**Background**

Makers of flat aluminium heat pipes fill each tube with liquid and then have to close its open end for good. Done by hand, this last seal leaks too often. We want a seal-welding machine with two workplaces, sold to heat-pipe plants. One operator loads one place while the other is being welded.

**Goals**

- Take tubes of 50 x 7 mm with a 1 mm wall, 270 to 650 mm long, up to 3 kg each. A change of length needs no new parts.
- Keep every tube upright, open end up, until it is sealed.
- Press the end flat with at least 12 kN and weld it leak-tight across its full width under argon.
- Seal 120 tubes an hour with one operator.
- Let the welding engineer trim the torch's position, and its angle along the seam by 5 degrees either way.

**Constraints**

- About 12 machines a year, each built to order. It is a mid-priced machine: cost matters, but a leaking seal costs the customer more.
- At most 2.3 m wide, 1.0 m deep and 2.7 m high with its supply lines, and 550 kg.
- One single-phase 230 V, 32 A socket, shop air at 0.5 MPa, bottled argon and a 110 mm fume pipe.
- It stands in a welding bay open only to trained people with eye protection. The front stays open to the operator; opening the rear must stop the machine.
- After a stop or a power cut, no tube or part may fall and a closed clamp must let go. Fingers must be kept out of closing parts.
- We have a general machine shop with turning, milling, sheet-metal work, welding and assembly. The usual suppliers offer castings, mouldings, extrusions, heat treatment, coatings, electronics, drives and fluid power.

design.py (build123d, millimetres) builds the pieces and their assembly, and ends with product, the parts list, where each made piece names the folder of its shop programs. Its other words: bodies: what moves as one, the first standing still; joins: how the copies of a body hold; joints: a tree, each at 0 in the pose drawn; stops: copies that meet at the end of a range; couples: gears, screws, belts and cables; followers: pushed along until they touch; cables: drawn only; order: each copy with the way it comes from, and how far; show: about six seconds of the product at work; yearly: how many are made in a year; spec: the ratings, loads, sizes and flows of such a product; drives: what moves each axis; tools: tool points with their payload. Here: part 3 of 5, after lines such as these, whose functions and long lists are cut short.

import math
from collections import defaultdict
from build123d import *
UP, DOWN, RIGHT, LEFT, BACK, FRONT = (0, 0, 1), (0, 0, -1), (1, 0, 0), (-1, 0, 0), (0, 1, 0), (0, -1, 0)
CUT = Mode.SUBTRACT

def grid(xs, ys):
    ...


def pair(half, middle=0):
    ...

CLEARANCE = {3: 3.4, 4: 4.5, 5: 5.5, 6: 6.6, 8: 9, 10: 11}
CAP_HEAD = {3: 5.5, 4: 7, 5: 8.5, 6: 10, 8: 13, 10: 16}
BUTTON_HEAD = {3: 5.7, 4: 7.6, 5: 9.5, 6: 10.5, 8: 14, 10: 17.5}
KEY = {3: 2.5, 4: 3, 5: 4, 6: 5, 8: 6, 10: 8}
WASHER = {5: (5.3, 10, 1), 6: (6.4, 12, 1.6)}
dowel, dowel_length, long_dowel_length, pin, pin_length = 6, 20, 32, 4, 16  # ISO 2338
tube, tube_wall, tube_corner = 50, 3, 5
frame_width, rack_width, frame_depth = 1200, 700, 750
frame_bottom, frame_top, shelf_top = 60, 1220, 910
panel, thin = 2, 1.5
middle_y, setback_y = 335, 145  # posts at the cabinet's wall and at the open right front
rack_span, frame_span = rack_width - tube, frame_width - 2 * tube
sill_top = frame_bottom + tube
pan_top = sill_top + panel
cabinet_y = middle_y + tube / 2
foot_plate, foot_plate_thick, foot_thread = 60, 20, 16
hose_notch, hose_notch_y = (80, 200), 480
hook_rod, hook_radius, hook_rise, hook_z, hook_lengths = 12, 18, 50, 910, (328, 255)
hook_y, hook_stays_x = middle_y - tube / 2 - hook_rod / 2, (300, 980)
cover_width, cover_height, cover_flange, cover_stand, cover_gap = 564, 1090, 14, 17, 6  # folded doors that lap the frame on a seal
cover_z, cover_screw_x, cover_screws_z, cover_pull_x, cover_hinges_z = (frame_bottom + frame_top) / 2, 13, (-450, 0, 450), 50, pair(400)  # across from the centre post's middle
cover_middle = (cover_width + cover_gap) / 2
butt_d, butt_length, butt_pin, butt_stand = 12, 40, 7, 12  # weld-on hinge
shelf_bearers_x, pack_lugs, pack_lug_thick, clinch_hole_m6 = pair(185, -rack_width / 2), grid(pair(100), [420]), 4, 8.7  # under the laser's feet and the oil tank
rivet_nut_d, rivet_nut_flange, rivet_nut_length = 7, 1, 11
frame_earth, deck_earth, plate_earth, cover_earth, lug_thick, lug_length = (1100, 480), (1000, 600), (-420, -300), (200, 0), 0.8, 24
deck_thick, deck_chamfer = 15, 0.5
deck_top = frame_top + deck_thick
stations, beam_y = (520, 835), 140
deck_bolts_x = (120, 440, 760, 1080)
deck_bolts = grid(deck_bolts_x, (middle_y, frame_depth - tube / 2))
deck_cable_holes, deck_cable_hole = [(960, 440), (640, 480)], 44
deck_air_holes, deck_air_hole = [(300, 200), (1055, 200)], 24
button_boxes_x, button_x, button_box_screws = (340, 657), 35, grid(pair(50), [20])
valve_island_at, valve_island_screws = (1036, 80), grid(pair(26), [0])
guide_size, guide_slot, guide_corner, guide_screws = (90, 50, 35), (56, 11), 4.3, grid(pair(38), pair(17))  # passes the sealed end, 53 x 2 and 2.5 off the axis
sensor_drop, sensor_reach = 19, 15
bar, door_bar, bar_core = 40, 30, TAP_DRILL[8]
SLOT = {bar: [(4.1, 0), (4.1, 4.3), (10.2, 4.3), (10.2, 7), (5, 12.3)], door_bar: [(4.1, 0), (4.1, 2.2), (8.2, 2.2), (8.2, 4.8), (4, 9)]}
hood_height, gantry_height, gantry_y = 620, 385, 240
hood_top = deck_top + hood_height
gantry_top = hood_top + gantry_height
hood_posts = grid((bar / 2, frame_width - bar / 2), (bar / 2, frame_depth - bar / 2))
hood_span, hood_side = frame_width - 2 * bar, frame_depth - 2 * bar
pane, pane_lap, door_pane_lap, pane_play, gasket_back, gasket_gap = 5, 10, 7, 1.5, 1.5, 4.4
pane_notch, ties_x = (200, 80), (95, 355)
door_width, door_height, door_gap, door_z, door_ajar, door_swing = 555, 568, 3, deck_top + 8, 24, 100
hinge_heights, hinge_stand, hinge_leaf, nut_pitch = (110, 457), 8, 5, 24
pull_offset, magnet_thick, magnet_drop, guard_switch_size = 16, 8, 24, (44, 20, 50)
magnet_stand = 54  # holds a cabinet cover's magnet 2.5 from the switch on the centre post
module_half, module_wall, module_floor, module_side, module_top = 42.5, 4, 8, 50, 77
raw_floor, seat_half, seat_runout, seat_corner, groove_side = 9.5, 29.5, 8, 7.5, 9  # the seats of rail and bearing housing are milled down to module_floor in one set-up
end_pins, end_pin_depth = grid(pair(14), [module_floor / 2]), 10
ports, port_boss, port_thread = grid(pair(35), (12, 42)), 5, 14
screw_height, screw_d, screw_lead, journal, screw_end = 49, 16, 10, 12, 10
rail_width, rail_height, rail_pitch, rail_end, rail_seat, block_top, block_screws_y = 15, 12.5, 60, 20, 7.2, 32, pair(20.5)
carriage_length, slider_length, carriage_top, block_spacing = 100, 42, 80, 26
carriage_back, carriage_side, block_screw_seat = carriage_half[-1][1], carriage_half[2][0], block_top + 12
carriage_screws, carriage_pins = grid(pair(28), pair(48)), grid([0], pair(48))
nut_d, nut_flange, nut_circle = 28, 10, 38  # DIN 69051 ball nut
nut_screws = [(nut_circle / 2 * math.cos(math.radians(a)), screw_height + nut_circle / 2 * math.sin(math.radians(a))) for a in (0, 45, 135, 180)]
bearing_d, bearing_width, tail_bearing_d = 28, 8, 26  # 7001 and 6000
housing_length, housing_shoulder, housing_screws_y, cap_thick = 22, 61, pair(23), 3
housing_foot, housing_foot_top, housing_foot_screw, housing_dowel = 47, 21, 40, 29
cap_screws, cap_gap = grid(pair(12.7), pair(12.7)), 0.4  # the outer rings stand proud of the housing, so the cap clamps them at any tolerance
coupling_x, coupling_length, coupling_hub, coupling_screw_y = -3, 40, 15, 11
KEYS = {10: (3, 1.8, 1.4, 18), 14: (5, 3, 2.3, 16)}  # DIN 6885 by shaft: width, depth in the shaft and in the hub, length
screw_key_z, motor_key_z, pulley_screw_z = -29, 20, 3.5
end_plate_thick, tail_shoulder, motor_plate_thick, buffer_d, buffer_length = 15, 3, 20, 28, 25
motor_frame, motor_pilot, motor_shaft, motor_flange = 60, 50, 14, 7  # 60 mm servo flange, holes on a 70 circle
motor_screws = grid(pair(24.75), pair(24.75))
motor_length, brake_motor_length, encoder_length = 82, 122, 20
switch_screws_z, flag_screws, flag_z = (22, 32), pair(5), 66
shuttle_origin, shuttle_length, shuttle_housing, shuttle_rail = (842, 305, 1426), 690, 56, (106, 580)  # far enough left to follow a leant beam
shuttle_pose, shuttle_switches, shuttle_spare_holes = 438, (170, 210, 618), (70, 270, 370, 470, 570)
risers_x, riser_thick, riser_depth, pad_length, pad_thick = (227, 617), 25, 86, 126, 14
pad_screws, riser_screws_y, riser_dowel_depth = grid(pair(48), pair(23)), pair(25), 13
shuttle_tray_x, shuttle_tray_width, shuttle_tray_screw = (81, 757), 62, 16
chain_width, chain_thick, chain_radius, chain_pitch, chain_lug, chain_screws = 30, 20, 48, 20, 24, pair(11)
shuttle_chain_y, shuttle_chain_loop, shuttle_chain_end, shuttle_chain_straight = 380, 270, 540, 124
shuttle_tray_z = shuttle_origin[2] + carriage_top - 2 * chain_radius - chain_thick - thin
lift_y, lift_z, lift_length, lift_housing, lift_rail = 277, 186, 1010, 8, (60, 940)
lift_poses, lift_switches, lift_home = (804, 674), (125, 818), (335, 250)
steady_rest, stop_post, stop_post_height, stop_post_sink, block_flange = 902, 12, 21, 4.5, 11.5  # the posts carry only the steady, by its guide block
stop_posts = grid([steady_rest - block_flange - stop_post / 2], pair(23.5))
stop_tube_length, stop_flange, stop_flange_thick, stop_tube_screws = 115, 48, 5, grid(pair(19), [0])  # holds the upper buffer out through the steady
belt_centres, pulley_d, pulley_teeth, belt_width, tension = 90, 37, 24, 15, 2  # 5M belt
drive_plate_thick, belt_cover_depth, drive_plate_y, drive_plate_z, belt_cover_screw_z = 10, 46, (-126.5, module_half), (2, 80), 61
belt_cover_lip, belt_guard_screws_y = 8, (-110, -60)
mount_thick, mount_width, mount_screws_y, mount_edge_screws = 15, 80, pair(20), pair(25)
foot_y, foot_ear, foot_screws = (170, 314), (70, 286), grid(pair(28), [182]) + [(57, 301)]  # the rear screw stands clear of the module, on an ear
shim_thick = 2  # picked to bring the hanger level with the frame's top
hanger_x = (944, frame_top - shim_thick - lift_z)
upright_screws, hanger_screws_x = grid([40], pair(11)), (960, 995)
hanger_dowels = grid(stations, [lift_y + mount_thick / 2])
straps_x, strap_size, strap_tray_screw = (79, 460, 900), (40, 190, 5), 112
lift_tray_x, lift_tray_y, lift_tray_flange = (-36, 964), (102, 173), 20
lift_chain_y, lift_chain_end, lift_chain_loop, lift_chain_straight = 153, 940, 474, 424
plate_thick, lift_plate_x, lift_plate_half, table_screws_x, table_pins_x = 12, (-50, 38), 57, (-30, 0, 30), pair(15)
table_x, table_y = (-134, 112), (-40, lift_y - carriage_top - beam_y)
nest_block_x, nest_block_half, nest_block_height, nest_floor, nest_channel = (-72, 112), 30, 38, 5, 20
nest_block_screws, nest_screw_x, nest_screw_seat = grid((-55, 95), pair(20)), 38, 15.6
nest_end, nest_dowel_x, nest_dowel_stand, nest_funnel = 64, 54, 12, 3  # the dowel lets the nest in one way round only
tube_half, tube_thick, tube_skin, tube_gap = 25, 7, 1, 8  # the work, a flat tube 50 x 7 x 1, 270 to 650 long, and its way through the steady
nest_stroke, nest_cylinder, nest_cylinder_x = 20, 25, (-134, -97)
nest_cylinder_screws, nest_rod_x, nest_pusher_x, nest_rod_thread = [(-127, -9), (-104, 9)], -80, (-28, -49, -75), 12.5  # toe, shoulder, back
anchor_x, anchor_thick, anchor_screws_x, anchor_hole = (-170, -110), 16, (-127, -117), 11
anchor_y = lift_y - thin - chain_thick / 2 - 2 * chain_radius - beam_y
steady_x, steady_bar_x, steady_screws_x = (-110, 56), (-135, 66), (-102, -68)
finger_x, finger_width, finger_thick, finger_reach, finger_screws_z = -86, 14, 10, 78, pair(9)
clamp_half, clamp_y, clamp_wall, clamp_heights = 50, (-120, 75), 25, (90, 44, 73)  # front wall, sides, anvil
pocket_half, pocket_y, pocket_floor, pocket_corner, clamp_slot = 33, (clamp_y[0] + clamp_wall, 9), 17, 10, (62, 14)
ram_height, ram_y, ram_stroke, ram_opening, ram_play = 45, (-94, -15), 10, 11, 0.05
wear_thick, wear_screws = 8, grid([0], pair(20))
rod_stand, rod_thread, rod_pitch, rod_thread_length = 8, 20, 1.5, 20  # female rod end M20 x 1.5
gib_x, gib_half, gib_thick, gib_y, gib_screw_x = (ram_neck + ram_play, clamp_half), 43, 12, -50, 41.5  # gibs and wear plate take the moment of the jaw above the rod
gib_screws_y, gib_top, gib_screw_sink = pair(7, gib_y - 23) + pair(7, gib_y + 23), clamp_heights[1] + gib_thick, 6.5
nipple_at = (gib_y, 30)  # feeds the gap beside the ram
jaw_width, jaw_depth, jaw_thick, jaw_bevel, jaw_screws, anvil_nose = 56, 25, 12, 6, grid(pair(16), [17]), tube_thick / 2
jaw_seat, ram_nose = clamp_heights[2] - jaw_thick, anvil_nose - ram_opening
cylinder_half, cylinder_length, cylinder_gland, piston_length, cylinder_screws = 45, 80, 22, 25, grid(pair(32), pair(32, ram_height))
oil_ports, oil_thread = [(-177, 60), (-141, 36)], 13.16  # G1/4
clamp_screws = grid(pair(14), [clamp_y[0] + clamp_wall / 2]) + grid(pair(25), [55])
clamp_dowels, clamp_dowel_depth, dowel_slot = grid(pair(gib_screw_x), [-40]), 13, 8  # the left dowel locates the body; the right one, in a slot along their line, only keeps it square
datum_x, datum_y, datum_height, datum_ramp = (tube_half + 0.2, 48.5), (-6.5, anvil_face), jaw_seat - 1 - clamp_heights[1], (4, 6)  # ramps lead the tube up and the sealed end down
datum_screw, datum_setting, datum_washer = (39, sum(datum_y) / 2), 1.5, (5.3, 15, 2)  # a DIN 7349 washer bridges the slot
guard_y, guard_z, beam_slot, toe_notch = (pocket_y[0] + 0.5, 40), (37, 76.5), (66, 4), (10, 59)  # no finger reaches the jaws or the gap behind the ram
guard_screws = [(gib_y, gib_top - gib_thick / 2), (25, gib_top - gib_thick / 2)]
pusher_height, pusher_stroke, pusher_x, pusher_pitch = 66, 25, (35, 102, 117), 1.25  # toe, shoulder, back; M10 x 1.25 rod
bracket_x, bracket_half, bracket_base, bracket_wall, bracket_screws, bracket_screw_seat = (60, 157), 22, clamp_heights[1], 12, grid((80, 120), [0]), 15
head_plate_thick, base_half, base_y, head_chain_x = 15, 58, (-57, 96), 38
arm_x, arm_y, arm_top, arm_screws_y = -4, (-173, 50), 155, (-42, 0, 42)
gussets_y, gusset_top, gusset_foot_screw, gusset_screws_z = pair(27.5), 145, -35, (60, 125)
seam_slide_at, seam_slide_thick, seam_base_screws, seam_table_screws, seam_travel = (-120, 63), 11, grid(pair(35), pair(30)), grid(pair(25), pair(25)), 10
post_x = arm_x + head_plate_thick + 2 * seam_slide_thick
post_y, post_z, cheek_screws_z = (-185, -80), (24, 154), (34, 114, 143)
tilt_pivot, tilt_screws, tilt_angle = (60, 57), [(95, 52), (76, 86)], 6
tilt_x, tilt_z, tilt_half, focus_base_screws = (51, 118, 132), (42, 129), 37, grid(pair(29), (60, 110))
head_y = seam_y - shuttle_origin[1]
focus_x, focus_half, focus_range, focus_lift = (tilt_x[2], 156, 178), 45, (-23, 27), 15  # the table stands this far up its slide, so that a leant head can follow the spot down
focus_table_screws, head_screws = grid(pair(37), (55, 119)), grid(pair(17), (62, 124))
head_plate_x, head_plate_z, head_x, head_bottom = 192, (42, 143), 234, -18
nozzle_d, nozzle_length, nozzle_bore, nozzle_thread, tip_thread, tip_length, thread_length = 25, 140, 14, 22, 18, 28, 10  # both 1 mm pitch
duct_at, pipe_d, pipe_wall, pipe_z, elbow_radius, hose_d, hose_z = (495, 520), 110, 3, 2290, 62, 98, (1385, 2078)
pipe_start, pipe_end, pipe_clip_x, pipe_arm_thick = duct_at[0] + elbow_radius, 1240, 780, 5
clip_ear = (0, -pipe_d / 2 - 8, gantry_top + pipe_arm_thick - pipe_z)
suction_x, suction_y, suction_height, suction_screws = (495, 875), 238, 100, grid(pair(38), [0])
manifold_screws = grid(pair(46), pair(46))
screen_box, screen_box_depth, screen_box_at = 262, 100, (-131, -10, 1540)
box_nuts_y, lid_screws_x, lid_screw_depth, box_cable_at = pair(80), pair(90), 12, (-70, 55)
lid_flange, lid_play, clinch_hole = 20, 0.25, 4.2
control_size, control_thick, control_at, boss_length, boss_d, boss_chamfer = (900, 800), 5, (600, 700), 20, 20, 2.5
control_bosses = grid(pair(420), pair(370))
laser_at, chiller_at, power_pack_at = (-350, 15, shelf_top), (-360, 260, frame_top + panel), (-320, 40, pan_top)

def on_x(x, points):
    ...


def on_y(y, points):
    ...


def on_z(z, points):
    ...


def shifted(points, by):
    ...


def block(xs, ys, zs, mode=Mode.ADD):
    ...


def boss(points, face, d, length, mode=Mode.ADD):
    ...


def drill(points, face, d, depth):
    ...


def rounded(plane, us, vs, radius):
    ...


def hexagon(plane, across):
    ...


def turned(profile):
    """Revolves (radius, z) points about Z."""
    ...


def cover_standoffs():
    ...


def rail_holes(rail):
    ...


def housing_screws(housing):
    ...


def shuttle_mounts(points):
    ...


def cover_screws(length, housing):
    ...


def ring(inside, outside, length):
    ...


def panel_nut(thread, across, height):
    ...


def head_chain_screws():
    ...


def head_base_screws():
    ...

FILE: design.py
def make_oil_tank():
    with BuildPart() as part:
        extrude(rounded(Plane.XY, pair(250), (0, 400), 8), 305)
        block(pair(246), (4, 396), (4, 305), CUT)
        extrude(rounded(Plane.XY.offset(305), pair(253), (-3, 403), 8), 8)
        boss([(228, 0, 16)], FRONT, 16, 10)
        boss([(-190, 60, 313)], UP, 50, 40)
        for x, y in pack_lugs:
            block(pair(20, x), (398, y + 12), (0, pack_lug_thick))
        drill(on_z(pack_lug_thick, pack_lugs), UP, CLEARANCE[6], pack_lug_thick)
    return part.part


def make_pump_set():
    with BuildPart() as part:
        block((-170, -30), (170, 310), (0, 30))
        boss([(-220, 240, 100)], RIGHT, 156, 240)
        boss([(20, 240, 100)], RIGHT, 100, 70)
        block((-140, -50), (310, 350), (65, 135))
    return part.part


def make_valve_stack():
    with BuildPart() as part:
        block((110, 230), (120, 300), (0, 130))
        for y in (165, 255):
            block((135, 205), pair(24, y), (130, 215))
            boss([(85, y, 190)], RIGHT, 44, 165)
        boss([(140, 120, 80)], FRONT, 60, 30)  # gauge
        boss([(195, 120, 60)], FRONT, 24, 60)  # relief valve
        boss(on_y(300, grid((125, 155, 185, 215), [95])), BACK, 20, 24)
    return part.part


# ---------------------------------------------------------------- standard parts

def make_screw(size, length):
    with BuildPart() as part:
        r = CAP_HEAD[size] / 2
        turned([(0, -length), (size / 2 - 0.4, -length), (size / 2, 0.4 - length), (size / 2, 0), (r, 0), (r, 0.9 * size), (r - 0.1 * size, size), (0, size)])
        extrude(hexagon(Plane.XY.offset(size), KEY[size]), -0.55 * size, mode=CUT)
    return part.part


def make_button_screw(size, length):
    with BuildPart() as part:
        r, height = BUTTON_HEAD[size] / 2, 0.55 * size
        turned([(0, -length), (size / 2 - 0.4, -length), (size / 2, 0.4 - length), (size / 2, 0), (r, 0), (r, 0.15 * height), (0.9 * r, 0.4 * height), (0.45 * r, height), (0, height)])
        extrude(hexagon(Plane.XY.offset(height), 0.6 * size), -0.65 * height, mode=CUT)
    return part.part


def make_countersunk_screw(size, length):
    with BuildPart() as part:
        turned([(0, -length), (size / 2 - 0.4, -length), (size / 2, 0.4 - length), (size / 2, -0.62 * size), (1.12 * size, 0), (0, 0)])
        extrude(hexagon(Plane.XY, 0.625 * size), -0.4 * size, mode=CUT)
    return part.part


def make_set_screw(size, length):
    with BuildPart() as part:
        turned([(0, -length), (size / 2 - 0.45, -length), (size / 2, 0.45 - length), (size / 2, 0), (0, 0)])
        extrude(hexagon(Plane.XY, size / 2), -0.6 * size, mode=CUT)
    return part.part


def nylon_insert_nut(thread, across, height, overall):
    with BuildPart() as part:
        extrude(hexagon(Plane.XY, across), height)
        boss([(0, 0, 0)], UP, across - 1, overall)
        drill([(0, 0, overall)], UP, thread, overall)
    return part.part


def make_nut_m4():
    return nylon_insert_nut(4, 7, 3.2, 5)


def make_nut_m5():
    return nylon_insert_nut(5, 8, 4.7, 6.2)


def make_nut_m6():
    return panel_nut(6, 10, 5.2)


def make_clinch_nut(thread=3, shank=clinch_hole, d=6.3, height=1.5):
    with BuildPart() as part:
        turned([(thread / 2, -0.9), (shank / 2, -0.9), (shank / 2, 0), (d / 2, 0), (d / 2, height), (thread / 2, height)])
    return part.part


def make_shelf_nut():
    return make_clinch_nut(6, clinch_hole_m6, 11, 4)


def make_washer_m5():
    return ring(*WASHER[5])


def make_datum_washer():
    return ring(*datum_washer)


def make_washer_m6():
    return ring(*WASHER[6])


def make_foot_nut():
    return panel_nut(foot_thread, 24, 8)


def make_dowel(d=dowel, length=dowel_length):
    with BuildPart() as part:
        boss([(0, 0, 0)], UP, d, length)
        chamfer(part.edges().filter_by(GeomType.CIRCLE), d / 10)
    return part.part


def make_long_dowel():
    return make_dowel(dowel, long_dowel_length)


def make_pin():
    return make_dowel(pin, pin_length)


# ---------------------------------------------------------------- how it goes together

# Screws and piston rods that move or shake go in with medium threadlocker.
places, bodies, joins = defaultdict(list), {"frame": []}, []
joints, stops, couples, followers, drives = [], [], [], [], []


def spot(point, face=UP, x=None):
    return Plane(point, z_dir=face, x_dir=x).location


def join(kind, copies, *others):
    joins.extend([copy, other, kind] for copy in copies for other in others)


class Bench:
    """Places copies about one origin, and keeps the order in which they are fitted."""

    def __init__(self, origin=Location(), body="frame", steps=None):
        self.origin, self.body, self.steps = origin, body, [] if steps is None else steps

    def at(self, origin, body=None):
        """Another origin on the same bench."""
        return Bench(self.origin * origin, body or self.body, self.steps)

    def aside(self, origin=Location(), body=None):
        return Bench(self.origin * origin, body or self.body)

    def point(self, point):
        return [round(v, 3) for v in (self.origin * Pos(*point)).position]

    def way(self, way):
        return [round(a - b, 6) for a, b in zip((self.origin * Pos(*way)).position, self.origin.position)]

    def copy(self, name, place=(0, 0, 0), body=None):
        places[name].append(self.origin * (place if isinstance(place, Location) else Pos(*place)))
        bodies.setdefault(body or self.body, []).append(f"{name}-{len(places[name])}")
        return f"{name}-{len(places[name])}"

    def step(self, copies, way, travel, **words):
        """way: where the copies come from, or a list of moves from their place outward."""
        route = {"path": [self.way(move) for move in way]} if isinstance(way, list) else {"from": self.way(way), "travel": travel} if way else {}
        self.steps.append({"put": copies, **route, **words})
        return copies

    def put(self, name, spots=((0, 0, 0),), way=None, travel=100, body=None, **words):
        return self.step([self.copy(name, place, body) for place in spots], way, travel, **words)

    def screw(self, size, points, face, kind="Screw", body=None, path=None):
        return self.put(f"{kind} {size}", [spot(point, face) for point in points], path or face, int(size.split("x")[1]) + 2, body)

    def screw_on_washer(self, size, points, face, kind="Screw"):
        thread = int(size[1:].split("x")[0])
        self.put(f"Washer M{thread}", [spot(point, face) for point in points], face, 10)
        self.screw(size, [Vector(point) + Vector(face) * WASHER[thread][2] for point in points], face, kind)

    def pins(self, points, face, into, body=None):
        """Dowels of 4, pressed half way into a face."""
        join("press", self.put("Pin", [spot(Vector(point) - Vector(face) * pin_length / 2, face) for point in points], face, pin_length, body), into)

    def earth(self, point, face, along, through=0):
        """A lug on bared metal, with a screw of its own: in a thread, or from behind a sheet with a nut."""
        if through:
            self.screw("M6x25" if through > control_thick else "M6x12", [Vector(point) - Vector(face) * through], tuple(-Vector(face)), "Button screw")
        self.put("Earth lug", [spot(point, face, along)], face, 20)
        if through:
            self.put("Nut M6", [spot(Vector(point) + Vector(face) * lug_thick, face, along)], face, 20)
        else:
            self.screw("M6x12", [Vector(point) + Vector(face) * lug_thick], face, "Button screw")

    def fit(self, name, group, way, travel):
        self.steps.append({"group": name, "steps": group.steps})
        self.step(["@" + name], way, travel)


def slide(name, bench, on, point, axis, span, ends=(), **words):
    joints.append({"name": name, "type": "slide", "on": on, "moves": name, "at": bench.point(point), "axis": bench.way(axis), "range": list(span), **words})
    stops.extend({"joint": name, "at": at, "between": list(between)} for at, between in zip(span, ends))


def hinge(name, bench, point, axis, on="frame", **words):
    joints.append({"name": name, "type": "hinge", "on": on, "moves": name, "at": bench.point(point), "axis": bench.way(axis), **words})


def cylinder_axis(name, bench, on, point, axis, stroke, unit, newtons, speed):
    slide(name, bench, on, point, axis, (0, stroke), (unit, unit))
    drives.append({"joint": name, "by": unit, "rated": newtons, "peak": newtons, "speed": speed})


def cover_hinges(hand):
    """hand: 1 for the left cover, -1 for the right one."""
    return [(frame_width / 2 - hand * (cover_gap / 2 + cover_width + butt_stand), frame_depth + butt_stand, cover_z + z) for z in cover_hinges_z]


def weld_frame(shop):
    half = tube / 2
    left, right, rack, front, rear = half, frame_width - half, half - rack_width, half, frame_depth - half
    low, high, shelf = frame_bottom + half, frame_top - half, shelf_top - panel - half

    def across(name, x, y, z, way, *posts):
        join("weld", rail := shop.put(name, [spot((x, y, z), RIGHT, UP)], way, 100), *posts)
        return rail[0]

    def along(name, x, y, z, way, *posts):
        join("weld", rail := shop.put(name, [spot((x, y, z), BACK, UP)], way, 100), *posts)
        return rail[0]

    rack_front_post, rack_rear_post, front_post, rear_post, corner_post = posts = shop.put("Post", on_z(frame_bottom, grid((rack, left), (front, rear)) + [(right, rear)]))
    shelf_rails = {}
    for z in (low, shelf, high):
        shelf_rails[z] = [across("Rack rail", -rack_span, front, z, FRONT, rack_front_post, front_post), across("Rack rail", -rack_span, rear, z, BACK, rack_rear_post, rear_post)]
        along("Rack rail", rack, tube, z, LEFT, rack_front_post, rack_rear_post)
    for z in (low, shelf):
        shelf_rails[z] += [along("Rack rail", x, tube, z, UP, *shelf_rails[z]) for x in shelf_bearers_x]
    left_rails = [along("Left rail", left, tube, z, RIGHT, front_post, rear_post) for z in (low, high)]
    right_rails = [along("Right rail", right, 0, z, RIGHT, corner_post) for z in (low, high)]
    middle_posts = []
    for x, y, rails in ((left, middle_y, left_rails), (right, middle_y, right_rails), (right, setback_y, right_rails)):
        middle_posts += shop.put("Short post", [(x, y, sill_top)], RIGHT)
        join("weld", middle_posts[-1:], *rails)
    sills = [across("Sill", tube, front, low, DOWN, front_post, right_rails[0]), across("Sill", tube, middle_y, low, DOWN, left_rails[0], right_rails[0]),
             across("Sill", tube, rear, low, DOWN, rear_post, corner_post)]
    deck_rails = {middle_y: across("Deck rail", tube, middle_y, high, UP, left_rails[1], right_rails[1]), rear: across("Deck rail", tube, rear, high, UP, rear_post, corner_post)}
    for y, rail in deck_rails.items():
        join("weld", shop.put("Plate boss", on_z(frame_top - boss_length, grid(deck_bolts_x, [y])), UP, 30), rail)
    for z, rail in zip((low, high), right_rails):
        join("weld", shop.put("Rail cap", [spot((right, 0, z), FRONT, RIGHT)], FRONT), rail)
    feet = [(rack, front), (rack, rear), (left, middle_y), (left, rear), (right, rear), (right, setback_y)]
    for foot, over in zip(shop.put("Foot plate", on_z(frame_bottom - foot_plate_thick, feet), DOWN, 40), (*posts[:2], left_rails[0], *posts[3:], right_rails[0])):
        join("weld", [foot], over)
    join("weld", shop.put("Lift pad", [(x, tube, sill_top - 10) for x in stations], UP), *sills[:2])
    join("weld", shop.put("Left panel", [spot((2 * tube_corner - panel, cabinet_y, sill_top), RIGHT, BACK)], LEFT), rear_post, middle_posts[0])
    join("weld", shop.put("Base pan", [(tube, 0, sill_top)], FRONT, 800), *sills[::2])
    bottom = shop.aside(Pos(0, 0, sill_top))
    shelves = bottom.put("Shelf")
    join("press", bottom.put("Shelf nut", [spot((*at, 0), DOWN) for at in shifted(pack_lugs, power_pack_at)], DOWN, 10), *shelves)
    shop.fit("bottom shelf", bottom, [(0, 0, 10), (0, -800, 0)], 0)
    for sheet, z in zip(shelves + shop.put("Shelf", [(0, 0, shelf + half)], FRONT, 800), (low, shelf)):
        join("weld", [sheet], *shelf_rails[z])
    join("weld", shop.put("Rack top", [(0, 0, frame_top)], UP), *shelf_rails[high])
    wall = shop.put("Back panel", [spot((tube, cabinet_y - tube_corner, pan_top), FRONT, RIGHT)], BACK, 450)
    join("weld", wall, deck_rails[middle_y], *middle_posts[:2])
    join("weld", shop.put("Right panel", [spot((side_wall_x - panel, cabinet_y, sill_top), RIGHT, BACK)], RIGHT), corner_post, middle_posts[1])
    join("weld", shop.put("Plate boss", [spot((x, cabinet_y - tube_corner, z), BACK) for x, z in [*shifted(control_bosses, control_at), frame_earth]], BACK), *wall)
    stays = shop.put("Hook stay", [spot((x, hook_y + hook_rod / 2, hook_z), BACK) for x in hook_stays_x], FRONT)
    join("weld", stays, *wall)
    join("weld", shop.put("Long hook", [(tube_corner, hook_y, hook_z)], FRONT), middle_posts[0], stays[0])
    join("weld", shop.put("Short hook", [spot((frame_width - tube_corner, hook_y, hook_z), UP, LEFT)], FRONT), middle_posts[1], stays[1])
    centre_post = shop.put("Centre post", [(frame_width / 2, rear, sill_top)], BACK)
    join("weld", centre_post, sills[2], deck_rails[rear])
    for hand, post in ((1, rear_post), (-1, corner_post)):
        join("weld", shop.put("Hinge pin", cover_hinges(hand), BACK, 30), post)
    join("crimp", shop.put("Rivet nut", [spot((x, frame_depth, cover_z + z), BACK) for x, z in grid(pair(cover_screw_x, frame_width / 2), cover_screws_z)], BACK, 20), *centre_post)
    join("crimp", shop.put("Rivet nut", [spot((x, frame_depth - tube, z), FRONT) for x, z in grid(pair(cover_screw_x, frame_width / 2), pair(nut_pitch / 2, cover_z))], FRONT, 20), *centre_post)
    shop.put("Foot nut", on_z(frame_bottom - foot_plate_thick - 8, feet), DOWN, 30)
    shop.put("Levelling foot", on_z(0, feet), DOWN, 60)

def build_module(bench, name, kind, length, rail, housing, pose, switches, sliders=()):
    """A covered ball-screw axis, all but its motor and cover. Gives the screw's copy."""
    spindle, axis = name + " screw", lambda x, face=RIGHT: spot((x, 0, screw_height), face, UP)
    bench.put(kind + " body")
    bench.put(kind + " rail", [(rail[0], 0, module_floor)], UP)
    bench.screw("M4x14", on_z(module_floor + rail_seat, grid(rail_holes(rail), [0])), UP)
    riders = []
    for body, piece, x, blocks in [(name, "Carriage", pose, pair(block_spacing)), *sliders]:
        for dx in blocks:
            guide_block = bench.put("Guide block", [(x + dx, 0, module_floor)], RIGHT, length - x + 80, body)
        if piece == "Slider":
            posts = bench.put("Stop post", on_z(raw_floor, stop_posts), UP)
            bench.screw("M4x25", on_z(raw_floor + stop_post_height - stop_post_sink, stop_posts), UP)
        riders += bench.put(piece, [(x, 0, 0)], UP, body=body)
        bench.screw("M5x20", on_z(block_screw_seat, grid([x + dx for dx in blocks], block_screws_y)), UP, body=body)
    nut_x = pose - carriage_length / 2
    screw, nut = bench.step([bench.copy(kind + " screw", axis(housing), spindle), bench.copy("Ball nut", (nut_x, 0, 0), name)], LEFT, length + 50)
    bench.screw("M5x20", on_x(nut_x - nut_flange, nut_screws), LEFT, body=name)
    near = bench.put("Buffer", [axis(housing + housing_length)], LEFT, 150)
    housing_copy = bench.put("Bearing housing", [(housing, 0, 0)], LEFT, 150)
    join("glue", near, *housing_copy)
    join("press", bench.put("Dowel", on_z(housing_foot_top - dowel_length, grid([housing + housing_dowel], housing_screws_y)), UP, 80), *housing_copy)
    bench.screw("M5x60", on_z(housing_shoulder, housing_screws(housing)[:2]), UP)
    bench.screw("M5x20", on_z(housing_foot_top, housing_screws(housing)[2:]), UP)
    for x in (housing + bearing_width, housing):
        bench.step([bench.copy("Thrust inner ring", axis(x), spindle), bench.copy("Thrust outer ring", axis(x))], LEFT, 100)
    bench.put("Bearing cap", [axis(housing, LEFT)], LEFT, 100)
    bench.screw("M4x10", on_x(housing - cap_thick, shifted(cap_screws, (0, screw_height))), LEFT, "Button screw")
    bench.put("Locknut", [axis(housing, LEFT)], LEFT, 100, spindle)
    end, reach = bench.aside(), stop_tube_length * bool(sliders)
    behind = end.put("End plate", [(length, 0, 0)])
    end.pins(on_x(length, end_pins), LEFT, *behind)
    if sliders:
        behind = end.put("Stop tube", [spot((length, 0, screw_height), LEFT, BACK)], LEFT, 20)
        end.screw("M4x12", on_x(length - stop_flange_thick, shifted(stop_tube_screws, (0, screw_height))), LEFT)
    far = end.put("Buffer", [axis(length - reach, LEFT)], LEFT, 20)
    join("glue", far, *behind)
    bench.fit(name + " end", end, RIGHT, reach + 100)
    bench.screw("M5x20", on_x(length + end_plate_thick - 6, ports), RIGHT)
    inner, _ = bench.step([bench.copy("Tail inner ring", axis(length + tail_shoulder), spindle), bench.copy("Tail outer ring", axis(length + tail_shoulder))], RIGHT, 40)
    join("press", [inner], screw)
    bench.put("Proximity switch", [(x, module_half, 0) for x in switches], BACK)
    bench.screw("M3x14", on_y(module_half + 10, grid(switches, switch_screws_z)), BACK, "Button screw")
    bench.put("Flag", [spot((pose, carriage_side, flag_z), BACK, LEFT)], BACK, body=name)
    bench.screw("M3x6", on_y(carriage_side + thin, grid(pair(flag_screws[1], pose), [flag_z])), BACK, "Button screw", name)
    low = housing + housing_length + buffer_length + nut_flange + carriage_length / 2 - pose
    high = length - reach - buffer_length - carriage_length / 2 - pose
    if sliders:
        steady, _, x, _ = sliders[0]
        slide(name, bench, "frame", (pose, 0, screw_height), RIGHT, (low, high), ([nut, *near], [riders[0], *far]))
        slide(steady, bench, "frame", (x, 0, block_top), RIGHT, (steady_rest - x, frame_top - guide_size[2] - lift_z - slider_length / 2 - x), ([*guide_block, posts[0]],))
    else:
        slide(name, bench, "frame", (pose, 0, screw_height), LEFT, (-high, -low), ([riders[0], *far], [nut, *near]))
    bench.pins(on_z(carriage_top, shifted(carriage_pins, (pose, 0))), UP, riders[0], name)
    hinge(spindle, bench, (housing, 0, screw_height), RIGHT)
    couples.append({"follows": spindle, "drive": name, "ratio": 360 / screw_lead * (-1 if sliders else 1), "between": [screw, nut], "unit": True})
    return screw


def fit_motor(bench, name, kind, place, rotor_body, length, way, speed, brake):
    motor, rotor, _ = bench.step([bench.copy(kind + " motor", place), bench.copy(kind + " rotor", place, rotor_body), bench.copy(kind + " encoder", place * Pos(0, 0, -length) * Rot(0, 0, 0 if brake else -90))], way, 60)
    thrust = 2 * math.pi * 0.9 / screw_lead * 1000  # newtons for each newton metre at the motor
    drives.append({"joint": name, "by": [motor, rotor], "rated": round(1.27 * thrust), "peak": round(3.8 * thrust), "speed": speed, "brake": brake})
    return rotor


def close_module(bench, kind, length, housing):
    bench.put(kind + " cover", way=UP)
    bench.screw("M4x8", cover_screws(length, housing), UP, "Button screw")


def lift_origin(x):
    return spot((x, lift_y, lift_z), FRONT, UP)


def build_lift(shop, side, x, pose, home):
    name, steady, rotor_body = side + " lift", side + " steady", side + " lift rotor"
    bench = shop.aside(lift_origin(x))
    table_top = pose + carriage_length / 2
    steady_at = max(steady_rest, table_top + finger_reach + slider_length / 2)
    build_module(bench, name, "Lift", lift_length, lift_rail, lift_housing, pose, (*lift_switches, home), [(steady, "Slider", steady_at, (0,))])
    close_module(bench, "Lift", lift_length, lift_housing)
    drive = bench.aside()
    drive.put("Drive plate", [(-drive_plate_thick, 0, 0)])
    fit_motor(drive, name, "Lift", spot((0, -belt_centres, screw_height), LEFT, UP), rotor_body, brake_motor_length, RIGHT, 250, True)
    bolts = shifted(motor_screws, (-belt_centres, screw_height))
    drive.screw("M5x25", on_x(motor_flange, bolts), RIGHT)
    for piece, under in (("Washer M5", drive_plate_thick), ("Nut M5", drive_plate_thick + WASHER[5][2])):
        drive.put(piece, [spot(point, LEFT, BACK) for point in on_x(-under, bolts)], LEFT, 30)
    bench.fit(name + " drive", drive, LEFT, 200)
    bench.screw("M5x20", on_x(-drive_plate_thick, ports), LEFT)
    pulleys = []
    for kind, shaft, body, set_screw, (at, y, face) in (("Screw", screw_end, name + " screw", 6, (lift_housing, 0, RIGHT)), ("Motor", motor_shaft, rotor_body, 5, (0, -belt_centres, LEFT))):
        width, deep, *_ = KEYS[shaft]
        bench.put(kind + " key", [spot((at, y, screw_height), face, UP)], UP, 20, body)
        pulleys += bench.put(kind + " pulley", [spot((-drive_plate_thick - 1, y, screw_height), LEFT, UP)], LEFT, 50, body)
        bench.screw(f"M4x{set_screw}", [(-drive_plate_thick - 1 - pulley_screw_z, y, screw_height + shaft / 2 - deep + width + set_screw)], UP, "Set screw", body)
    belt = bench.put("Belt", [spot((-drive_plate_thick - 9.75, -belt_centres / 2, screw_height), LEFT, BACK)], in_place="wound")
    hinge(rotor_body, bench, (0, -belt_centres, screw_height), RIGHT)
    couples.append({"follows": rotor_body, "drive": name + " screw", "between": pulleys, "belt": belt[0]})
    bench.put("Belt guard", [(0, 0, drive_plate_z[0] - thin)], DOWN)
    bench.screw("M4x8", on_z(drive_plate_z[0] - thin, grid([-drive_plate_thick / 2], belt_guard_screws_y)), DOWN, "Button screw")
    bench.put("Lift upright", [(0, 0, -mount_thick)], DOWN)
    bench.put("Lift hanger", [(hanger_x[0], 0, -mount_thick)], DOWN)
    bench.screw("M5x16", on_z(6 - mount_thick, upright_screws + grid(hanger_screws_x, mount_screws_y)), DOWN)
    bench.put("Lift foot", [spot((pan_top - lift_z, 0, 0), RIGHT, FRONT)], LEFT)
    bench.screw("M6x20", on_x(pan_top - lift_z + 7, grid(mount_edge_screws, [-mount_thick / 2])), LEFT)
    bench.put("Tray strap", [(at, 0, -strap_size[2]) for at in straps_x], DOWN)
    bench.screw("M5x12", on_z(-strap_size[2], grid(straps_x, mount_screws_y)), DOWN, "Button screw")
    bench.put("Lift tray", [(sum(lift_tray_x) / 2, sum(lift_tray_y) / 2, 0)], UP)
    bench.screw("M3x6", [(at + dx, strap_tray_screw, thin) for at in straps_x for dx in pair(12)], UP, "Button screw")
    bench.put("Lift chain", [(lift_chain_end, lift_chain_y, thin + chain_thick / 2)], UP)
    bench.screw("M4x10", on_z(0, grid([lift_chain_end - chain_lug / 2], pair(chain_screws[1], lift_chain_y))), DOWN, "Button screw")

    on_carriage = bench.aside(Pos(pose, 0, carriage_top), name)
    on_carriage.pins(on_x(lift_plate_x[1], grid(table_pins_x, [plate_thick / 2])), RIGHT, *on_carriage.put("Lift plate"))
    bench.fit(name + " plate", on_carriage, UP, 100)
    bench.screw("M5x16", on_z(carriage_top + plate_thick - 5.5, shifted(carriage_screws, (pose, 0))), UP, body=name)
    table = bench.aside(spot((table_top, 0, lift_y - beam_y), RIGHT, FRONT), name)
    table_copy = table.put("Lift table", [(0, 0, -plate_thick)])
    join("press", table.put("Dowel", [(nest_dowel_x, 0, nest_dowel_stand - dowel_length)], UP, 30), *table_copy)
    table.put("Nest block", way=UP)
    table.screw("M5x16", on_z(5.5 - plate_thick, nest_block_screws), DOWN)
    table.put("Nest", [(0, 0, nest_floor)], UP)
    table.screw("M5x30", [(nest_screw_x, 0, nest_floor + nest_screw_seat)], UP)
    pusher, at = side + " nest pusher", (nest_cylinder_x[0], 0, nest_cylinder / 2)
    cylinder = table.aside()
    unit = cylinder.step([cylinder.copy("Nest cylinder", at), cylinder.copy("Nest rod", at, pusher)], None, 0)
    cylinder.put("Nest rod nut", [spot((nest_pusher_x[2], 0, nest_cylinder / 2), LEFT, BACK)], RIGHT, 20, pusher)
    cylinder.put("Nest pusher", [(nest_pusher_x[2], 0, nest_cylinder / 2)], RIGHT, 20, pusher)
    table.fit(side + " nest cylinder", cylinder, UP, 80)
    table.screw("M3x35", on_z(nest_cylinder, nest_cylinder_screws), UP)
    cylinder_axis(pusher, table, name, at, RIGHT, nest_stroke, unit, 56, 100)
    table.put("Chain anchor", [(0, anchor_y, 0)], UP)
    table.put("Anchor bush", [spot((-lift_chain_y, anchor_y, anchor_thick), DOWN)], UP, 30)
    table.screw("M4x20", on_z(anchor_thick - 4.5, grid(anchor_screws_x, [anchor_y])), UP)
    bench.fit(side + " table", table, [(pin_length, 0, 0), (0, 0, 150)], 0)
    table = Bench(table.origin, name, bench.steps)
    table.screw("M5x16", on_z(-5.5, grid(table_screws_x, [table_y[1] - plate_thick / 2])), UP)
    bench.put("Lift chain end", [(table_top, lift_chain_y, thin + chain_thick / 2 + 2 * chain_radius)], LEFT, 60, name)
    table.screw("M4x20", on_z(anchor_thick - 4.5, grid(pair(chain_screws[1], -lift_chain_y), [anchor_y])), UP)

    guide, face = table.at(Pos(0, 0, steady_at - table_top), steady), -tube_gap / 2 - plate_thick
    guide.put("Steady block", way=FRONT)
    guide.screw("M5x30", [(y, table_y[1] - 20, 0) for _, y in carriage_screws[:2]], FRONT)
    guide.put("Steady bar", [spot((0, -tube_gap / 2, 0), FRONT, RIGHT)], FRONT)
    guide.screw("M5x16", on_y(face + 5.5, grid(steady_screws_x, [0])), FRONT)
    finger = guide.put("Finger", [spot((finger_x, face, 0), FRONT, RIGHT)], FRONT)
    guide.screw("M4x14", on_y(face - finger_thick + 4.5, grid([finger_x], finger_screws_z)), FRONT)
    followers.append({"joint": steady, "between": finger + table_copy, "toward": -1})
    shop.fit(name, bench, FRONT, 400)
    *front, rear = on_z(pan_top + mount_thick - 7, shifted(foot_screws, (x, 0)))
    shop.screw("M6x20", front, UP, path=[(0, 0, 32), (0, -300, 0)])
    shop.screw("M6x20", [rear], UP)
    shop.put("Shim", [(x, lift_y, frame_top - shim_thick)], UP)
    fitted = shop.at(lift_origin(x))
    fitted.put("Belt cover", [spot((-belt_cover_depth, sum(drive_plate_y) / 2, sum(drive_plate_z) / 2), RIGHT, BACK)], UP, 300)
    for y, face in ((drive_plate_y[0] - thin, FRONT), (drive_plate_y[1] + thin, BACK)):
        fitted.screw("M4x8", [(-drive_plate_thick / 2, y, belt_cover_screw_z)], face, "Button screw")


def build_clamp(deck, side, x, outboard):
    bench, ram, pusher = deck.at(Pos(x, beam_y, deck_top)), side + " ram", side + " pusher"
    join("press", bench.put("Dowel", on_z(-9, clamp_dowels), UP, 30), "Deck-1")
    bench.put("Clamp body", way=UP)
    bench.screw("M8x30", on_z(-deck_thick, clamp_screws), DOWN)
    bench.put("Wear plate", [(0, gib_y, pocket_floor)], UP)
    bench.screw("M4x10", on_z(pocket_floor + wear_thick - 4.5, shifted(wear_screws, (0, gib_y))), UP)
    cylinder = bench.aside(Pos(0, clamp_y[0], 0))
    unit = cylinder.step([cylinder.copy("Hydraulic cylinder"), cylinder.copy("Hydraulic rod", body=ram)], None, 0)
    cylinder.put("Rod tee", [spot((0, rod_stand, ram_height), BACK, RIGHT)], BACK, 30, ram)
    bench.fit(side + " cylinder", cylinder, FRONT, 100)
    bench.screw("M10x80", on_y(clamp_y[0] - cylinder_length + 15, cylinder_screws), FRONT)
    bench.put("Hose end", [spot(point, LEFT) for point in on_x(-cylinder_half, oil_ports)], LEFT, 20)
    bench.put("Ram", way=UP, body=ram)
    bench.put("Gib", [spot((0, gib_y, clamp_heights[1]), UP, way) for way in (LEFT, RIGHT)], UP)
    bench.screw("M6x20", on_z(gib_top - gib_screw_sink, grid(pair(gib_screw_x), gib_screws_y)), UP)
    cylinder_axis(ram, bench, "frame", (0, ram_y[0], ram_height), BACK, ram_stroke, unit, 13700, 42)  # bore 50 at 7 MPa and 5 litres a minute
    datum = bench.at(Pos(0, datum_screw[1], clamp_heights[1]) * Rot(0, 0, 90 + 90 * outboard))
    datum.put("Datum", way=UP)
    datum.put("Datum washer", [(datum_screw[0], 0, datum_height)], UP, 10)
    datum.screw("M5x25", [(datum_screw[0], 0, datum_height + datum_washer[2])], UP)
    beside = bench.at(Rot(0, 0, 90 - 90 * outboard))
    beside.put("Pusher bracket", way=UP)
    beside.screw("M5x25", on_z(bracket_screw_seat, bracket_screws), UP)
    nose = spot((bracket_x[1], 0, pusher_height), LEFT, UP)
    unit = beside.step([beside.copy("Side cylinder", nose), beside.copy("Side rod", nose, pusher)], RIGHT, 100)
    beside.put("Nose nut", [nose * Pos(0, 0, bracket_wall)], LEFT, 55)
    beside.put("Side rod nut", [spot((pusher_x[2], 0, pusher_height), RIGHT, UP)], LEFT, 30, pusher)
    beside.put("Side pusher", [(pusher_x[2], 0, pusher_height)], [(-18, 0, 0), (0, 0, 100)], body=pusher)
    cylinder_axis(pusher, beside, "frame", (pusher_x[2], 0, pusher_height), LEFT, pusher_stroke, unit, 400, 85)  # bore 32 at 0.5 MPa
    for body, nose, turn in (("frame", anvil_nose, 0), (ram, ram_nose, 180)):
        jaw = bench.at(Pos(0, nose, jaw_seat) * Rot(0, 0, turn), body)
        jaw.put("Jaw", way=UP)
        jaw.screw("M4x16", on_z(jaw_thick - 4.5, jaw_screws), UP)
    bench.put("Clamp guard", [spot((0, sum(guard_y) / 2, guard_z[1]), DOWN, LEFT)], UP)
    for at, face in zip(pair(1), (LEFT, RIGHT)):
        bench.screw("M4x8", on_x(at * (clamp_half + thin), guard_screws), face, "Button screw")
        bench.put("Grease nipple", [spot((at * clamp_half, *nipple_at), face, BACK)], face, 10)
    guide_bottom = -deck_thick - guide_size[2]
    guide = bench.put("Tube guide", [(0, 0, guide_bottom)], DOWN)
    stops.append({"joint": side + " steady", "at": next(joint["range"][1] for joint in joints if joint["name"] == side + " steady"), "between": [f"Steady block-{stations.index(x) + 1}", *guide]})
    bench.screw("M4x30", on_z(guide_bottom + 15, guide_screws), DOWN)
    bench.put("Part sensor", [spot((-guide_size[0] / 2, 0, -deck_thick - sensor_drop), RIGHT, BACK)], LEFT, 20)


def build_deck(shop):
    deck = shop.aside()
    deck.put("Deck", [(0, 0, frame_top)])
    for piece, holes in (("Cable bush", deck_cable_holes), ("Hose bush", deck_air_holes)):
        deck.put(piece, [spot(point, DOWN) for point in on_z(deck_top, holes)], UP, 30)
    for side, x, outboard in zip(("left", "right"), stations, (-1, 1)):
        build_clamp(deck, side, x, outboard)
    for x in suction_x:
        deck.put("Suction mouth", [(x, suction_y, deck_top)], UP, 150)
        deck.screw("M5x16", on_z(deck_top + 5, shifted(suction_screws, (x, suction_y))), UP, path=[(0, 0, 20), (0, 100, 0)])
    deck.put("Hood post", on_z(deck_top, hood_posts), UP)
    deck.screw("M8x35", on_z(frame_top, hood_posts), DOWN, "Countersunk screw")
    under = deck.at(spot((*valve_island_at, frame_top), DOWN, LEFT))
    under.put("Valve island", way=UP)
    under.screw("M4x25", on_z(14, valve_island_screws), UP)
    for x in button_boxes_x:
        box = deck.at(Pos(x, -40, frame_top))
        box.step([box.copy("Button box"), box.copy("Start button", spot((-button_x, 0, -55), BACK)), box.copy("Reset button", spot((button_x, 0, -55), BACK))], DOWN, 60)
        deck.screw("M4x25", [(x + dx, y, deck_top) for dx, y in button_box_screws], UP, "Button screw")
    deck.earth((*deck_earth, frame_top), DOWN, RIGHT, deck_thick)
    shop.fit("deck", deck, UP, 150)
    join("press", shop.put("Long dowel", on_z(deck_top - long_dowel_length, hanger_dowels), UP, 40), "Deck-1")
    shop.screw_on_washer("M6x30", on_z(deck_top, deck_bolts), UP, "Button screw")
    shop.screw("M6x30", [(x + dx, lift_y + mount_thick / 2, deck_top) for x in stations for dx in mount_edge_screws], UP, "Button screw")


def build_shuttle(shop):
    """A dowel through each pad carries the line of the clamps up to the rail."""
    stand, top = shop.at(Pos(0, shuttle_origin[1], deck_top)), shuttle_origin[2] - deck_top
    for k, x in enumerate(risers_x, 1):
        leg = stand.aside(Pos(x, 0, 0))
        foot = leg.put("Riser pad")
        join("press", leg.put("Long dowel", [(0, 0, (pad_thick - long_dowel_length) / 2)], UP, 40), *foot)
        leg.put("Riser", [spot((riser_thick / 2, 0, pad_thick), LEFT, UP)], UP)
        leg.screw("M8x20", on_z(8.5, grid([0], riser_screws_y)), DOWN)
        stand.fit(f"riser {k}", leg, UP, 60)
        stand.screw("M5x20", on_z(pad_thick - 5, shifted(pad_screws, (x, 0))), UP)
        cap = stand.put("Shuttle pad", [spot((x, 0, top), DOWN, RIGHT)], UP)
        join("press", stand.put("Long dowel", [(x, 0, top + module_floor - 1 - long_dowel_length)], UP, 40), *cap)
        stand.screw("M8x20", on_z(top - 8.5, grid([x], riser_screws_y)), UP)

    bench = shop.aside(spot(shuttle_origin, UP, LEFT))
    screw = build_module(bench, "shuttle", "Shuttle", shuttle_length, shuttle_rail, shuttle_housing, shuttle_pose, shuttle_switches)
    coupling = bench.put("Coupling", [spot((coupling_x, 0, screw_height), RIGHT, UP)], LEFT, 60, "shuttle screw")
    end = bench.aside()
    end.pins(on_x(0, end_pins), RIGHT, *end.put("Motor plate", [(-motor_plate_thick, 0, 0)]))
    bench.fit("motor plate", end, LEFT, 100)
    bench.screw("M5x25", on_x(6 - motor_plate_thick, ports), LEFT)
    rotor = fit_motor(bench, "shuttle", "Shuttle", spot((-motor_plate_thick, 0, screw_height), RIGHT, UP), "shuttle screw", motor_length, LEFT, 300, False)
    join("clamp", coupling, screw, rotor)
    bench.screw("M5x16", on_x(-motor_plate_thick - motor_flange, shifted(motor_screws, (0, screw_height))), LEFT)
    shop.fit("shuttle", bench, UP, 650)
    bench = Bench(bench.origin, steps=shop.steps)
    bench.screw("M5x20", on_z(raw_floor, shuttle_mounts(pad_screws)), UP)
    close_module(bench, "Shuttle", shuttle_length, shuttle_housing)

    tray_group = shop.aside()
    tray_group.put("Shuttle tray", [(sum(shuttle_tray_x) / 2, shuttle_origin[1] + (riser_depth + shuttle_tray_width) / 2, shuttle_tray_z)])
    tray_group.put("Shuttle chain", [(shuttle_chain_end, shuttle_chain_y, shuttle_tray_z + thin + chain_thick / 2)], UP)
    tray_group.screw("M4x10", on_z(shuttle_tray_z, grid([shuttle_chain_end - chain_lug / 2], pair(chain_screws[1], shuttle_chain_y))), DOWN, "Button screw")
    shop.fit("shuttle tray", tray_group, BACK, 100)
    stand.screw("M4x8", on_y(riser_depth / 2 + thin, grid(risers_x, [shuttle_tray_z + shuttle_tray_screw - deck_top])), BACK, "Button screw")

    head = shop.at(head_origin, "shuttle")
    bracket = head.aside()
    bracket.put("Head base")
    bracket.put("Head arm", [(arm_x, 0, 0)], UP)
    bracket.put("Gusset", [(0, y, 0) for y in gussets_y], LEFT)
    bracket.screw("M6x20", on_z(7, head_base_screws()), DOWN)
    bracket.screw("M6x20", on_x(arm_x + head_plate_thick - 7, grid(gussets_y, gusset_screws_z)), RIGHT)
    head.fit("head bracket", bracket, UP, 60)
    head.screw("M5x20", on_z(head_plate_thick - 5.5, carriage_screws), UP)
    head.put("Shuttle chain end", [spot((head_chain_x + chain_lug / 2, shuttle_chain_y - shuttle_origin[1], -chain_thick / 2), DOWN, RIGHT)], BACK)
    head.screw("M4x20", on_z(head_plate_thick - 4.5, head_chain_screws()), UP)


def build_head(shop):
    head = shop.at(head_origin, "shuttle")
    at = (arm_x + head_plate_thick, *seam_slide_at)
    unit = head.step([head.copy("Seam slide", at), head.copy("Seam table", at, "seam slide")], RIGHT, 60)
    head.screw("M5x16", on_x(arm_x + 6, shifted(seam_base_screws, seam_slide_at)), LEFT)
    slide("seam slide", head, "shuttle", at, BACK, pair(seam_travel), holds_by=unit)
    head = head.at(Location(), "seam slide")
    head.put("Cheek post", [(post_x, 0, 0)], RIGHT)
    head.screw("M5x16", on_x(post_x + head_plate_thick - 6, shifted(seam_table_screws, seam_slide_at)), RIGHT)

    torch = head.aside(Pos(0, head_y, 0), "focus slide")
    beam = lambda z: (head_x, 0, z)
    torch.step([torch.copy(name, beam(z)) for name, z in (("Welding head", 0), ("Cover glass", 32), ("Lens", 54), ("Collimator", 242), ("Lens", 250), ("Fibre plug", 340))], None, 0)
    torch.put("Nozzle tube", [beam(head_bottom)], DOWN, 20)
    torch.put("Nozzle tip", [beam(head_bottom - nozzle_length)], DOWN, 20)
    torch.put("Head plate", [(focus_x[2], 0, 0)], LEFT)
    torch.screw("M6x20", on_x(focus_x[2] + 7, head_screws), LEFT)
    at = (focus_x[0], 0, 0)
    unit = [torch.copy("Focus slide", at, "lean"), torch.copy("Focus table", (focus_x[0], 0, focus_lift))]
    knobs = [torch.copy("Slide knob", place, "lean") for place in ((focus_x[0] + 14, 0, 148), spot((focus_x[0] + 12, -focus_half, 89), FRONT))]
    torch.step(unit + knobs, LEFT, 60)
    torch.screw("M5x16", on_x(head_plate_x - 5.5, shifted(focus_table_screws, (0, focus_lift))), RIGHT)
    slide("focus slide", torch, "lean", (focus_x[1], 0, 80), UP, focus_range, holds_by=unit)
    torch.put("Tilt block", way=LEFT, body="lean")
    torch.screw("M5x20", on_x(tilt_x[1] + 5, focus_base_screws), LEFT, body="lean")
    cheek = head.put("Cheek", [spot((0, post_y[0], 0), FRONT, RIGHT)], FRONT)
    head.screw("M5x16", on_y(post_y[0] - plate_thick + 5.5, grid([post_x + head_plate_thick / 2], cheek_screws_z)), FRONT)
    head.fit("torch", torch, RIGHT, 120)
    _, *in_arcs = head.screw("M5x25", on_y(post_y[0] - plate_thick, [tilt_pivot] + tilt_screws), FRONT, body="lean")
    hinge("lean", head, (tilt_pivot[0], post_y[0], tilt_pivot[1]), BACK, "seam slide", range=list(pair(tilt_angle)), holds_by=[in_arcs[0], *cheek])
    stops.extend({"joint": "lean", "at": at, "between": [in_arcs[0], *cheek]} for at in pair(tilt_angle))


def slot_nut(bench, size, point, face, along, travel, body=None):
    """A nut in the slot behind a point on a bar's face."""
    return bench.put("Slot nut", [spot(Vector(point) - Vector(face) * SLOT[size][1][1], face, along)], along, travel, body)


def bar_with_screws(bench, name, size, piece, start, way, length, ends=(0, 1)):
    """A bar with a button head started in each end, to be slid into its neighbours' slots."""
    group, lip = bench.aside(), SLOT[size][1][1]
    group.put(piece, [spot(start, way, UP if way != UP else RIGHT)])
    for end in ends:
        face = Vector(way) * (2 * end - 1)
        group.screw("M8x20", [Vector(start) + Vector(way) * length * end + face * lip], tuple(face), "Button screw")
    return group


def guard_switch_at(hand):
    return frame_width / 2 - hand * (guard_switch_size[0] / 2 + 1), frame_depth - bar, hood_top - bar / 2


def build_door(shop, side, hand, angle):
    """hand: 1 for the left door, -1 for the right one, which is the same door upside down."""
    name, axis_x = side + " door", frame_width / 2 - hand * (hood_span - door_gap) / 2
    fixed = shop.at(spot((axis_x, frame_depth + hinge_stand, door_z + door_height / 2), (0, 0, hand), (hand, 0, 0)))
    swung = fixed.aside(Rot(0, 0, angle), name)
    door = swung.at(Pos(door_gap / 2, -hinge_stand - door_bar / 2, -door_height / 2))
    stiles = door.put("Door stile", on_z(0, grid((door_bar / 2, door_width - door_bar / 2), [0])))
    door.fit(name + " sill", bar_with_screws(door, name, door_bar, "Door rail", (door_bar, 0, door_bar / 2), RIGHT, door_width - 2 * door_bar), DOWN, 50)
    gaskets = door.put("Door gasket", [spot((x, 0, (door_bar + BUTTON_HEAD[8]) / 2), UP, way) for x, way in ((door_bar, RIGHT), (door_width - door_bar, LEFT))], UP, door_height)
    join("clamp", gaskets, *door.put("Door pane", [spot((0, pane / 2, 0), FRONT, RIGHT)], UP, door_height))
    door.fit(name + " head", bar_with_screws(door, name, door_bar, "Door rail", (door_bar, 0, door_height - door_bar / 2), RIGHT, door_width - 2 * door_bar), UP, 50)
    heights = [z - door_height / 2 for z in hinge_heights]
    for z, along in zip(hinge_heights, (DOWN, UP)):
        slot_nut(door, door_bar, (door_bar / 2, door_bar / 2, z), BACK, along, 150)
    pull = (door_width - door_bar / 2, door_bar / 2, door_height / 2)
    slot_nut(door, door_bar, pull, BACK, UP, 320)
    door.put("Door pull", [spot(pull, BACK, RIGHT)], BACK)
    door.screw("M5x12", [(pull[0], pull[1] + hinge_leaf, pull[2] + dz) for dz in pair(nut_pitch / 2)], BACK, "Button screw")
    catch = (pull[0], -door_bar / 2, door_height / 2 + hand * (door_height / 2 - magnet_drop))
    slot_nut(door, door_bar, catch, FRONT, (0, 0, hand), 60)
    magnet = door.put("Guard magnet", [spot(catch, FRONT, UP)], FRONT)
    door.screw("M5x12", [(catch[0], catch[1] - hinge_leaf, catch[2] + dz) for dz in pair(nut_pitch / 2)], FRONT, "Button screw")
    for z in heights:
        unit = swung.step([swung.copy("Hinge leaf", Pos(0, 0, z) * Rot(0, 0, -angle), "frame"), swung.copy("Hinge flap", (0, 0, z))], BACK, 40)
    swung.screw("M5x12", [((door_bar + door_gap) / 2, hinge_leaf - hinge_stand, z + dz) for z in heights for dz in pair(nut_pitch / 2)], BACK, "Button screw")
    for z in sorted(heights, key=lambda z: z * hand):
        slot_nut(fixed, bar, (-(bar + door_gap) / 2, -hinge_stand, z), BACK, (0, 0, hand), hood_height)
    shop.fit(name, swung, BACK, 120)
    fixed.screw("M5x12", [(-(bar + door_gap) / 2, hinge_leaf - hinge_stand, z + dz) for z in heights for dz in pair(nut_pitch / 2)], BACK, "Button screw")
    hinge(name, fixed, (0, 0, 0), UP, range=[-angle, door_swing - angle], holds_by=unit)
    at = guard_switch_at(hand)
    switch = shop.put("Guard switch", [spot(at, FRONT, RIGHT)], FRONT, 30)
    shop.screw("M5x12", [(at[0] + dx, at[1] - hinge_leaf, at[2]) for dx in pair(nut_pitch / 2)], FRONT, "Button screw")
    stops.extend({"joint": name, "at": at - angle, "between": between} for at, between in ((0, magnet + switch), (door_swing, [stiles[0], unit[0]])))


def build_hood(shop):
    level, top = hood_top - bar / 2, gantry_top
    for side, x, piece in (("left", bar / 2, "Left pane"), ("right", frame_width - bar / 2, "Right pane")):
        gaskets = shop.put("Pane gasket", [spot((x, bar, deck_top), UP, BACK), spot((x, frame_depth - bar, deck_top), UP, FRONT)], UP, hood_height + 10)
        join("clamp", gaskets, *shop.put(piece, [spot((x - pane / 2, bar, deck_top), RIGHT, BACK)], UP, hood_height + 10))
        if side == "left":
            join("glue", shop.put("Edge trim", [spot((x - pane / 2, hose_notch_y, deck_top), RIGHT, BACK)], in_place="wound"), piece + "-1")
        group = bar_with_screws(shop, side, bar, "Hood side bar", (x, bar, level), BACK, hood_side)
        group.fit(side + " gantry post", bar_with_screws(shop, side, bar, "Gantry post", (x, gantry_y, hood_top), UP, gantry_height, (0,)), FRONT, gantry_y)
        shop.fit(side + " hood side", group, UP, 60)
    for name, y, z in (("front bar", bar / 2, level), ("rear bar", frame_depth - bar / 2, level), ("gantry bar", gantry_y, top - bar / 2)):
        group = bar_with_screws(shop, name, bar, "Hood bar", (bar, y, z), RIGHT, hood_span)
        if z > level:
            slot_nut(group, bar, (pipe_clip_x, y, top), UP, RIGHT, 450)
        if name == "rear bar":
            for hand in (1, -1):
                slot_nut(group, bar, guard_switch_at(hand), FRONT, (-hand, 0, 0), frame_width / 2)
        shop.fit(name, group, UP, 60)
    join("tie", shop.put("Cable tie", on_z(top, grid(ties_x, [gantry_y])), in_place="tied"), "Hood bar-3")
    build_door(shop, "left", 1, 0)
    build_door(shop, "right", -1, door_ajar)
    for y in box_nuts_y:
        slot_nut(shop, bar, (0, bar / 2, screen_box_at[2] + y), LEFT, UP, hood_height)
    shop.put("Slot cover", on_z(hood_top, grid((bar / 2, frame_width - bar / 2), [gantry_y - bar / 2])), UP, gantry_height + 10)
    caps = shop.put("Bar cap", on_z(hood_top, hood_posts) + on_z(top, grid((bar / 2, frame_width - bar / 2), [gantry_y])), UP, 20)
    for cap, post in zip(caps, [f"Hood post-{k}" for k in range(1, 5)] + ["Gantry post-1", "Gantry post-2"]):
        join("press", [cap], post)


def build_duct(shop):
    manifold = shop.put("Fume manifold", [(*duct_at, deck_top)], UP)
    shop.screw("M5x16", on_z(deck_top + 4, shifted(manifold_screws, duct_at)), UP)
    group = shop.aside()
    hose = group.put("Fume hose", [(*duct_at, hose_z[0])])
    for z, way in ((hose_z[0] + 6, DOWN), (hose_z[1] - 18, UP)):
        join("clamp", group.put("Hose clip", [(*duct_at, z)], way, 40), *hose)
    shop.fit("fume hose", group, UP, 60)
    reducer = shop.put("Pipe reducer", [(*duct_at, hose_z[1])], UP, 60)
    join("press", hose, *manifold, *reducer)  # pushed on by hand, and squeezed onto both spigots by its clips
    elbow = shop.put("Pipe elbow", [(*duct_at, pipe_z)], UP, 60)
    shop.put("Pipe arm", [(pipe_clip_x, gantry_y, gantry_top)], UP)
    shop.screw("M5x12", on_z(gantry_top + pipe_arm_thick, grid(pair(nut_pitch / 2, pipe_clip_x), [gantry_y])), UP, "Button screw")
    clip = shop.put("Pipe clip", [(pipe_clip_x, duct_at[1], pipe_z)], UP)
    shop.screw("M8x20", [(pipe_clip_x, duct_at[1] + clip_ear[1], gantry_top)], DOWN)
    pipe = shop.put("Fume pipe", [spot((pipe_start, duct_at[1], pipe_z), RIGHT)], RIGHT, 260)
    join("glue", elbow, *reducer, *pipe)
    join("clamp", clip, *pipe)


def build_cover(shop, side, hand):
    x, y = frame_width / 2 - hand * cover_screw_x, frame_depth - tube - rivet_nut_flange
    way = [(0, -30, 0), (-100 * hand, 0, 0), (0, 250, 0)]  # round the centre post and out through the open doorway
    shop.put("Guard switch", [spot((x, y, cover_z), FRONT, (0, 0, -hand))], way)
    shop.screw("M5x12", [(x, y - hinge_leaf, z) for z in pair(nut_pitch / 2, cover_z)], FRONT, "Button screw", path=way)
    cover = shop.aside(spot((frame_width / 2 - hand * cover_middle, frame_depth + cover_stand, cover_z), FRONT, (-hand, 0, 0)))
    sheet = cover.put("Cabinet cover")
    join("weld", Bench(steps=cover.steps).put("Hinge socket", [Pos(*at) * Rot(0, 0, 90 - 90 * hand) for at in cover_hinges(hand)], (-hand, 0, 0), 30), *sheet)
    join("press", cover.put("Cover standoff", on_z(0, cover_standoffs()), DOWN, 20), *sheet)
    join("clamp", cover.put("Cover seal", way=UP, travel=20), *sheet)
    cover.earth((*cover_earth, thin), UP, (0, -hand, 0), thin)
    pull = grid([cover_pull_x - cover_middle], pair(nut_pitch / 2))
    cover.put("Magnet stand", [(pull[0][0], 0, thin)], UP)
    cover.put("Door pull", [spot((pull[0][0], 0, 0), DOWN, LEFT)], DOWN)
    cover.screw("M5x16", on_z(-hinge_leaf, pull), DOWN, "Button screw")
    cover.put("Guard magnet", [spot((pull[0][0], 0, thin + magnet_stand), UP, BACK)], UP)
    cover.screw("M5x12", on_z(thin + magnet_stand + hinge_leaf, pull), UP, "Button screw")
    shop.fit(side + " cabinet cover", cover, [(0, 0, butt_length / 2 + 2), (0, 100, 0)], 0)
    Bench(cover.origin, steps=shop.steps).screw("M5x25", on_z(0, cover_standoffs()), DOWN, "Button screw")
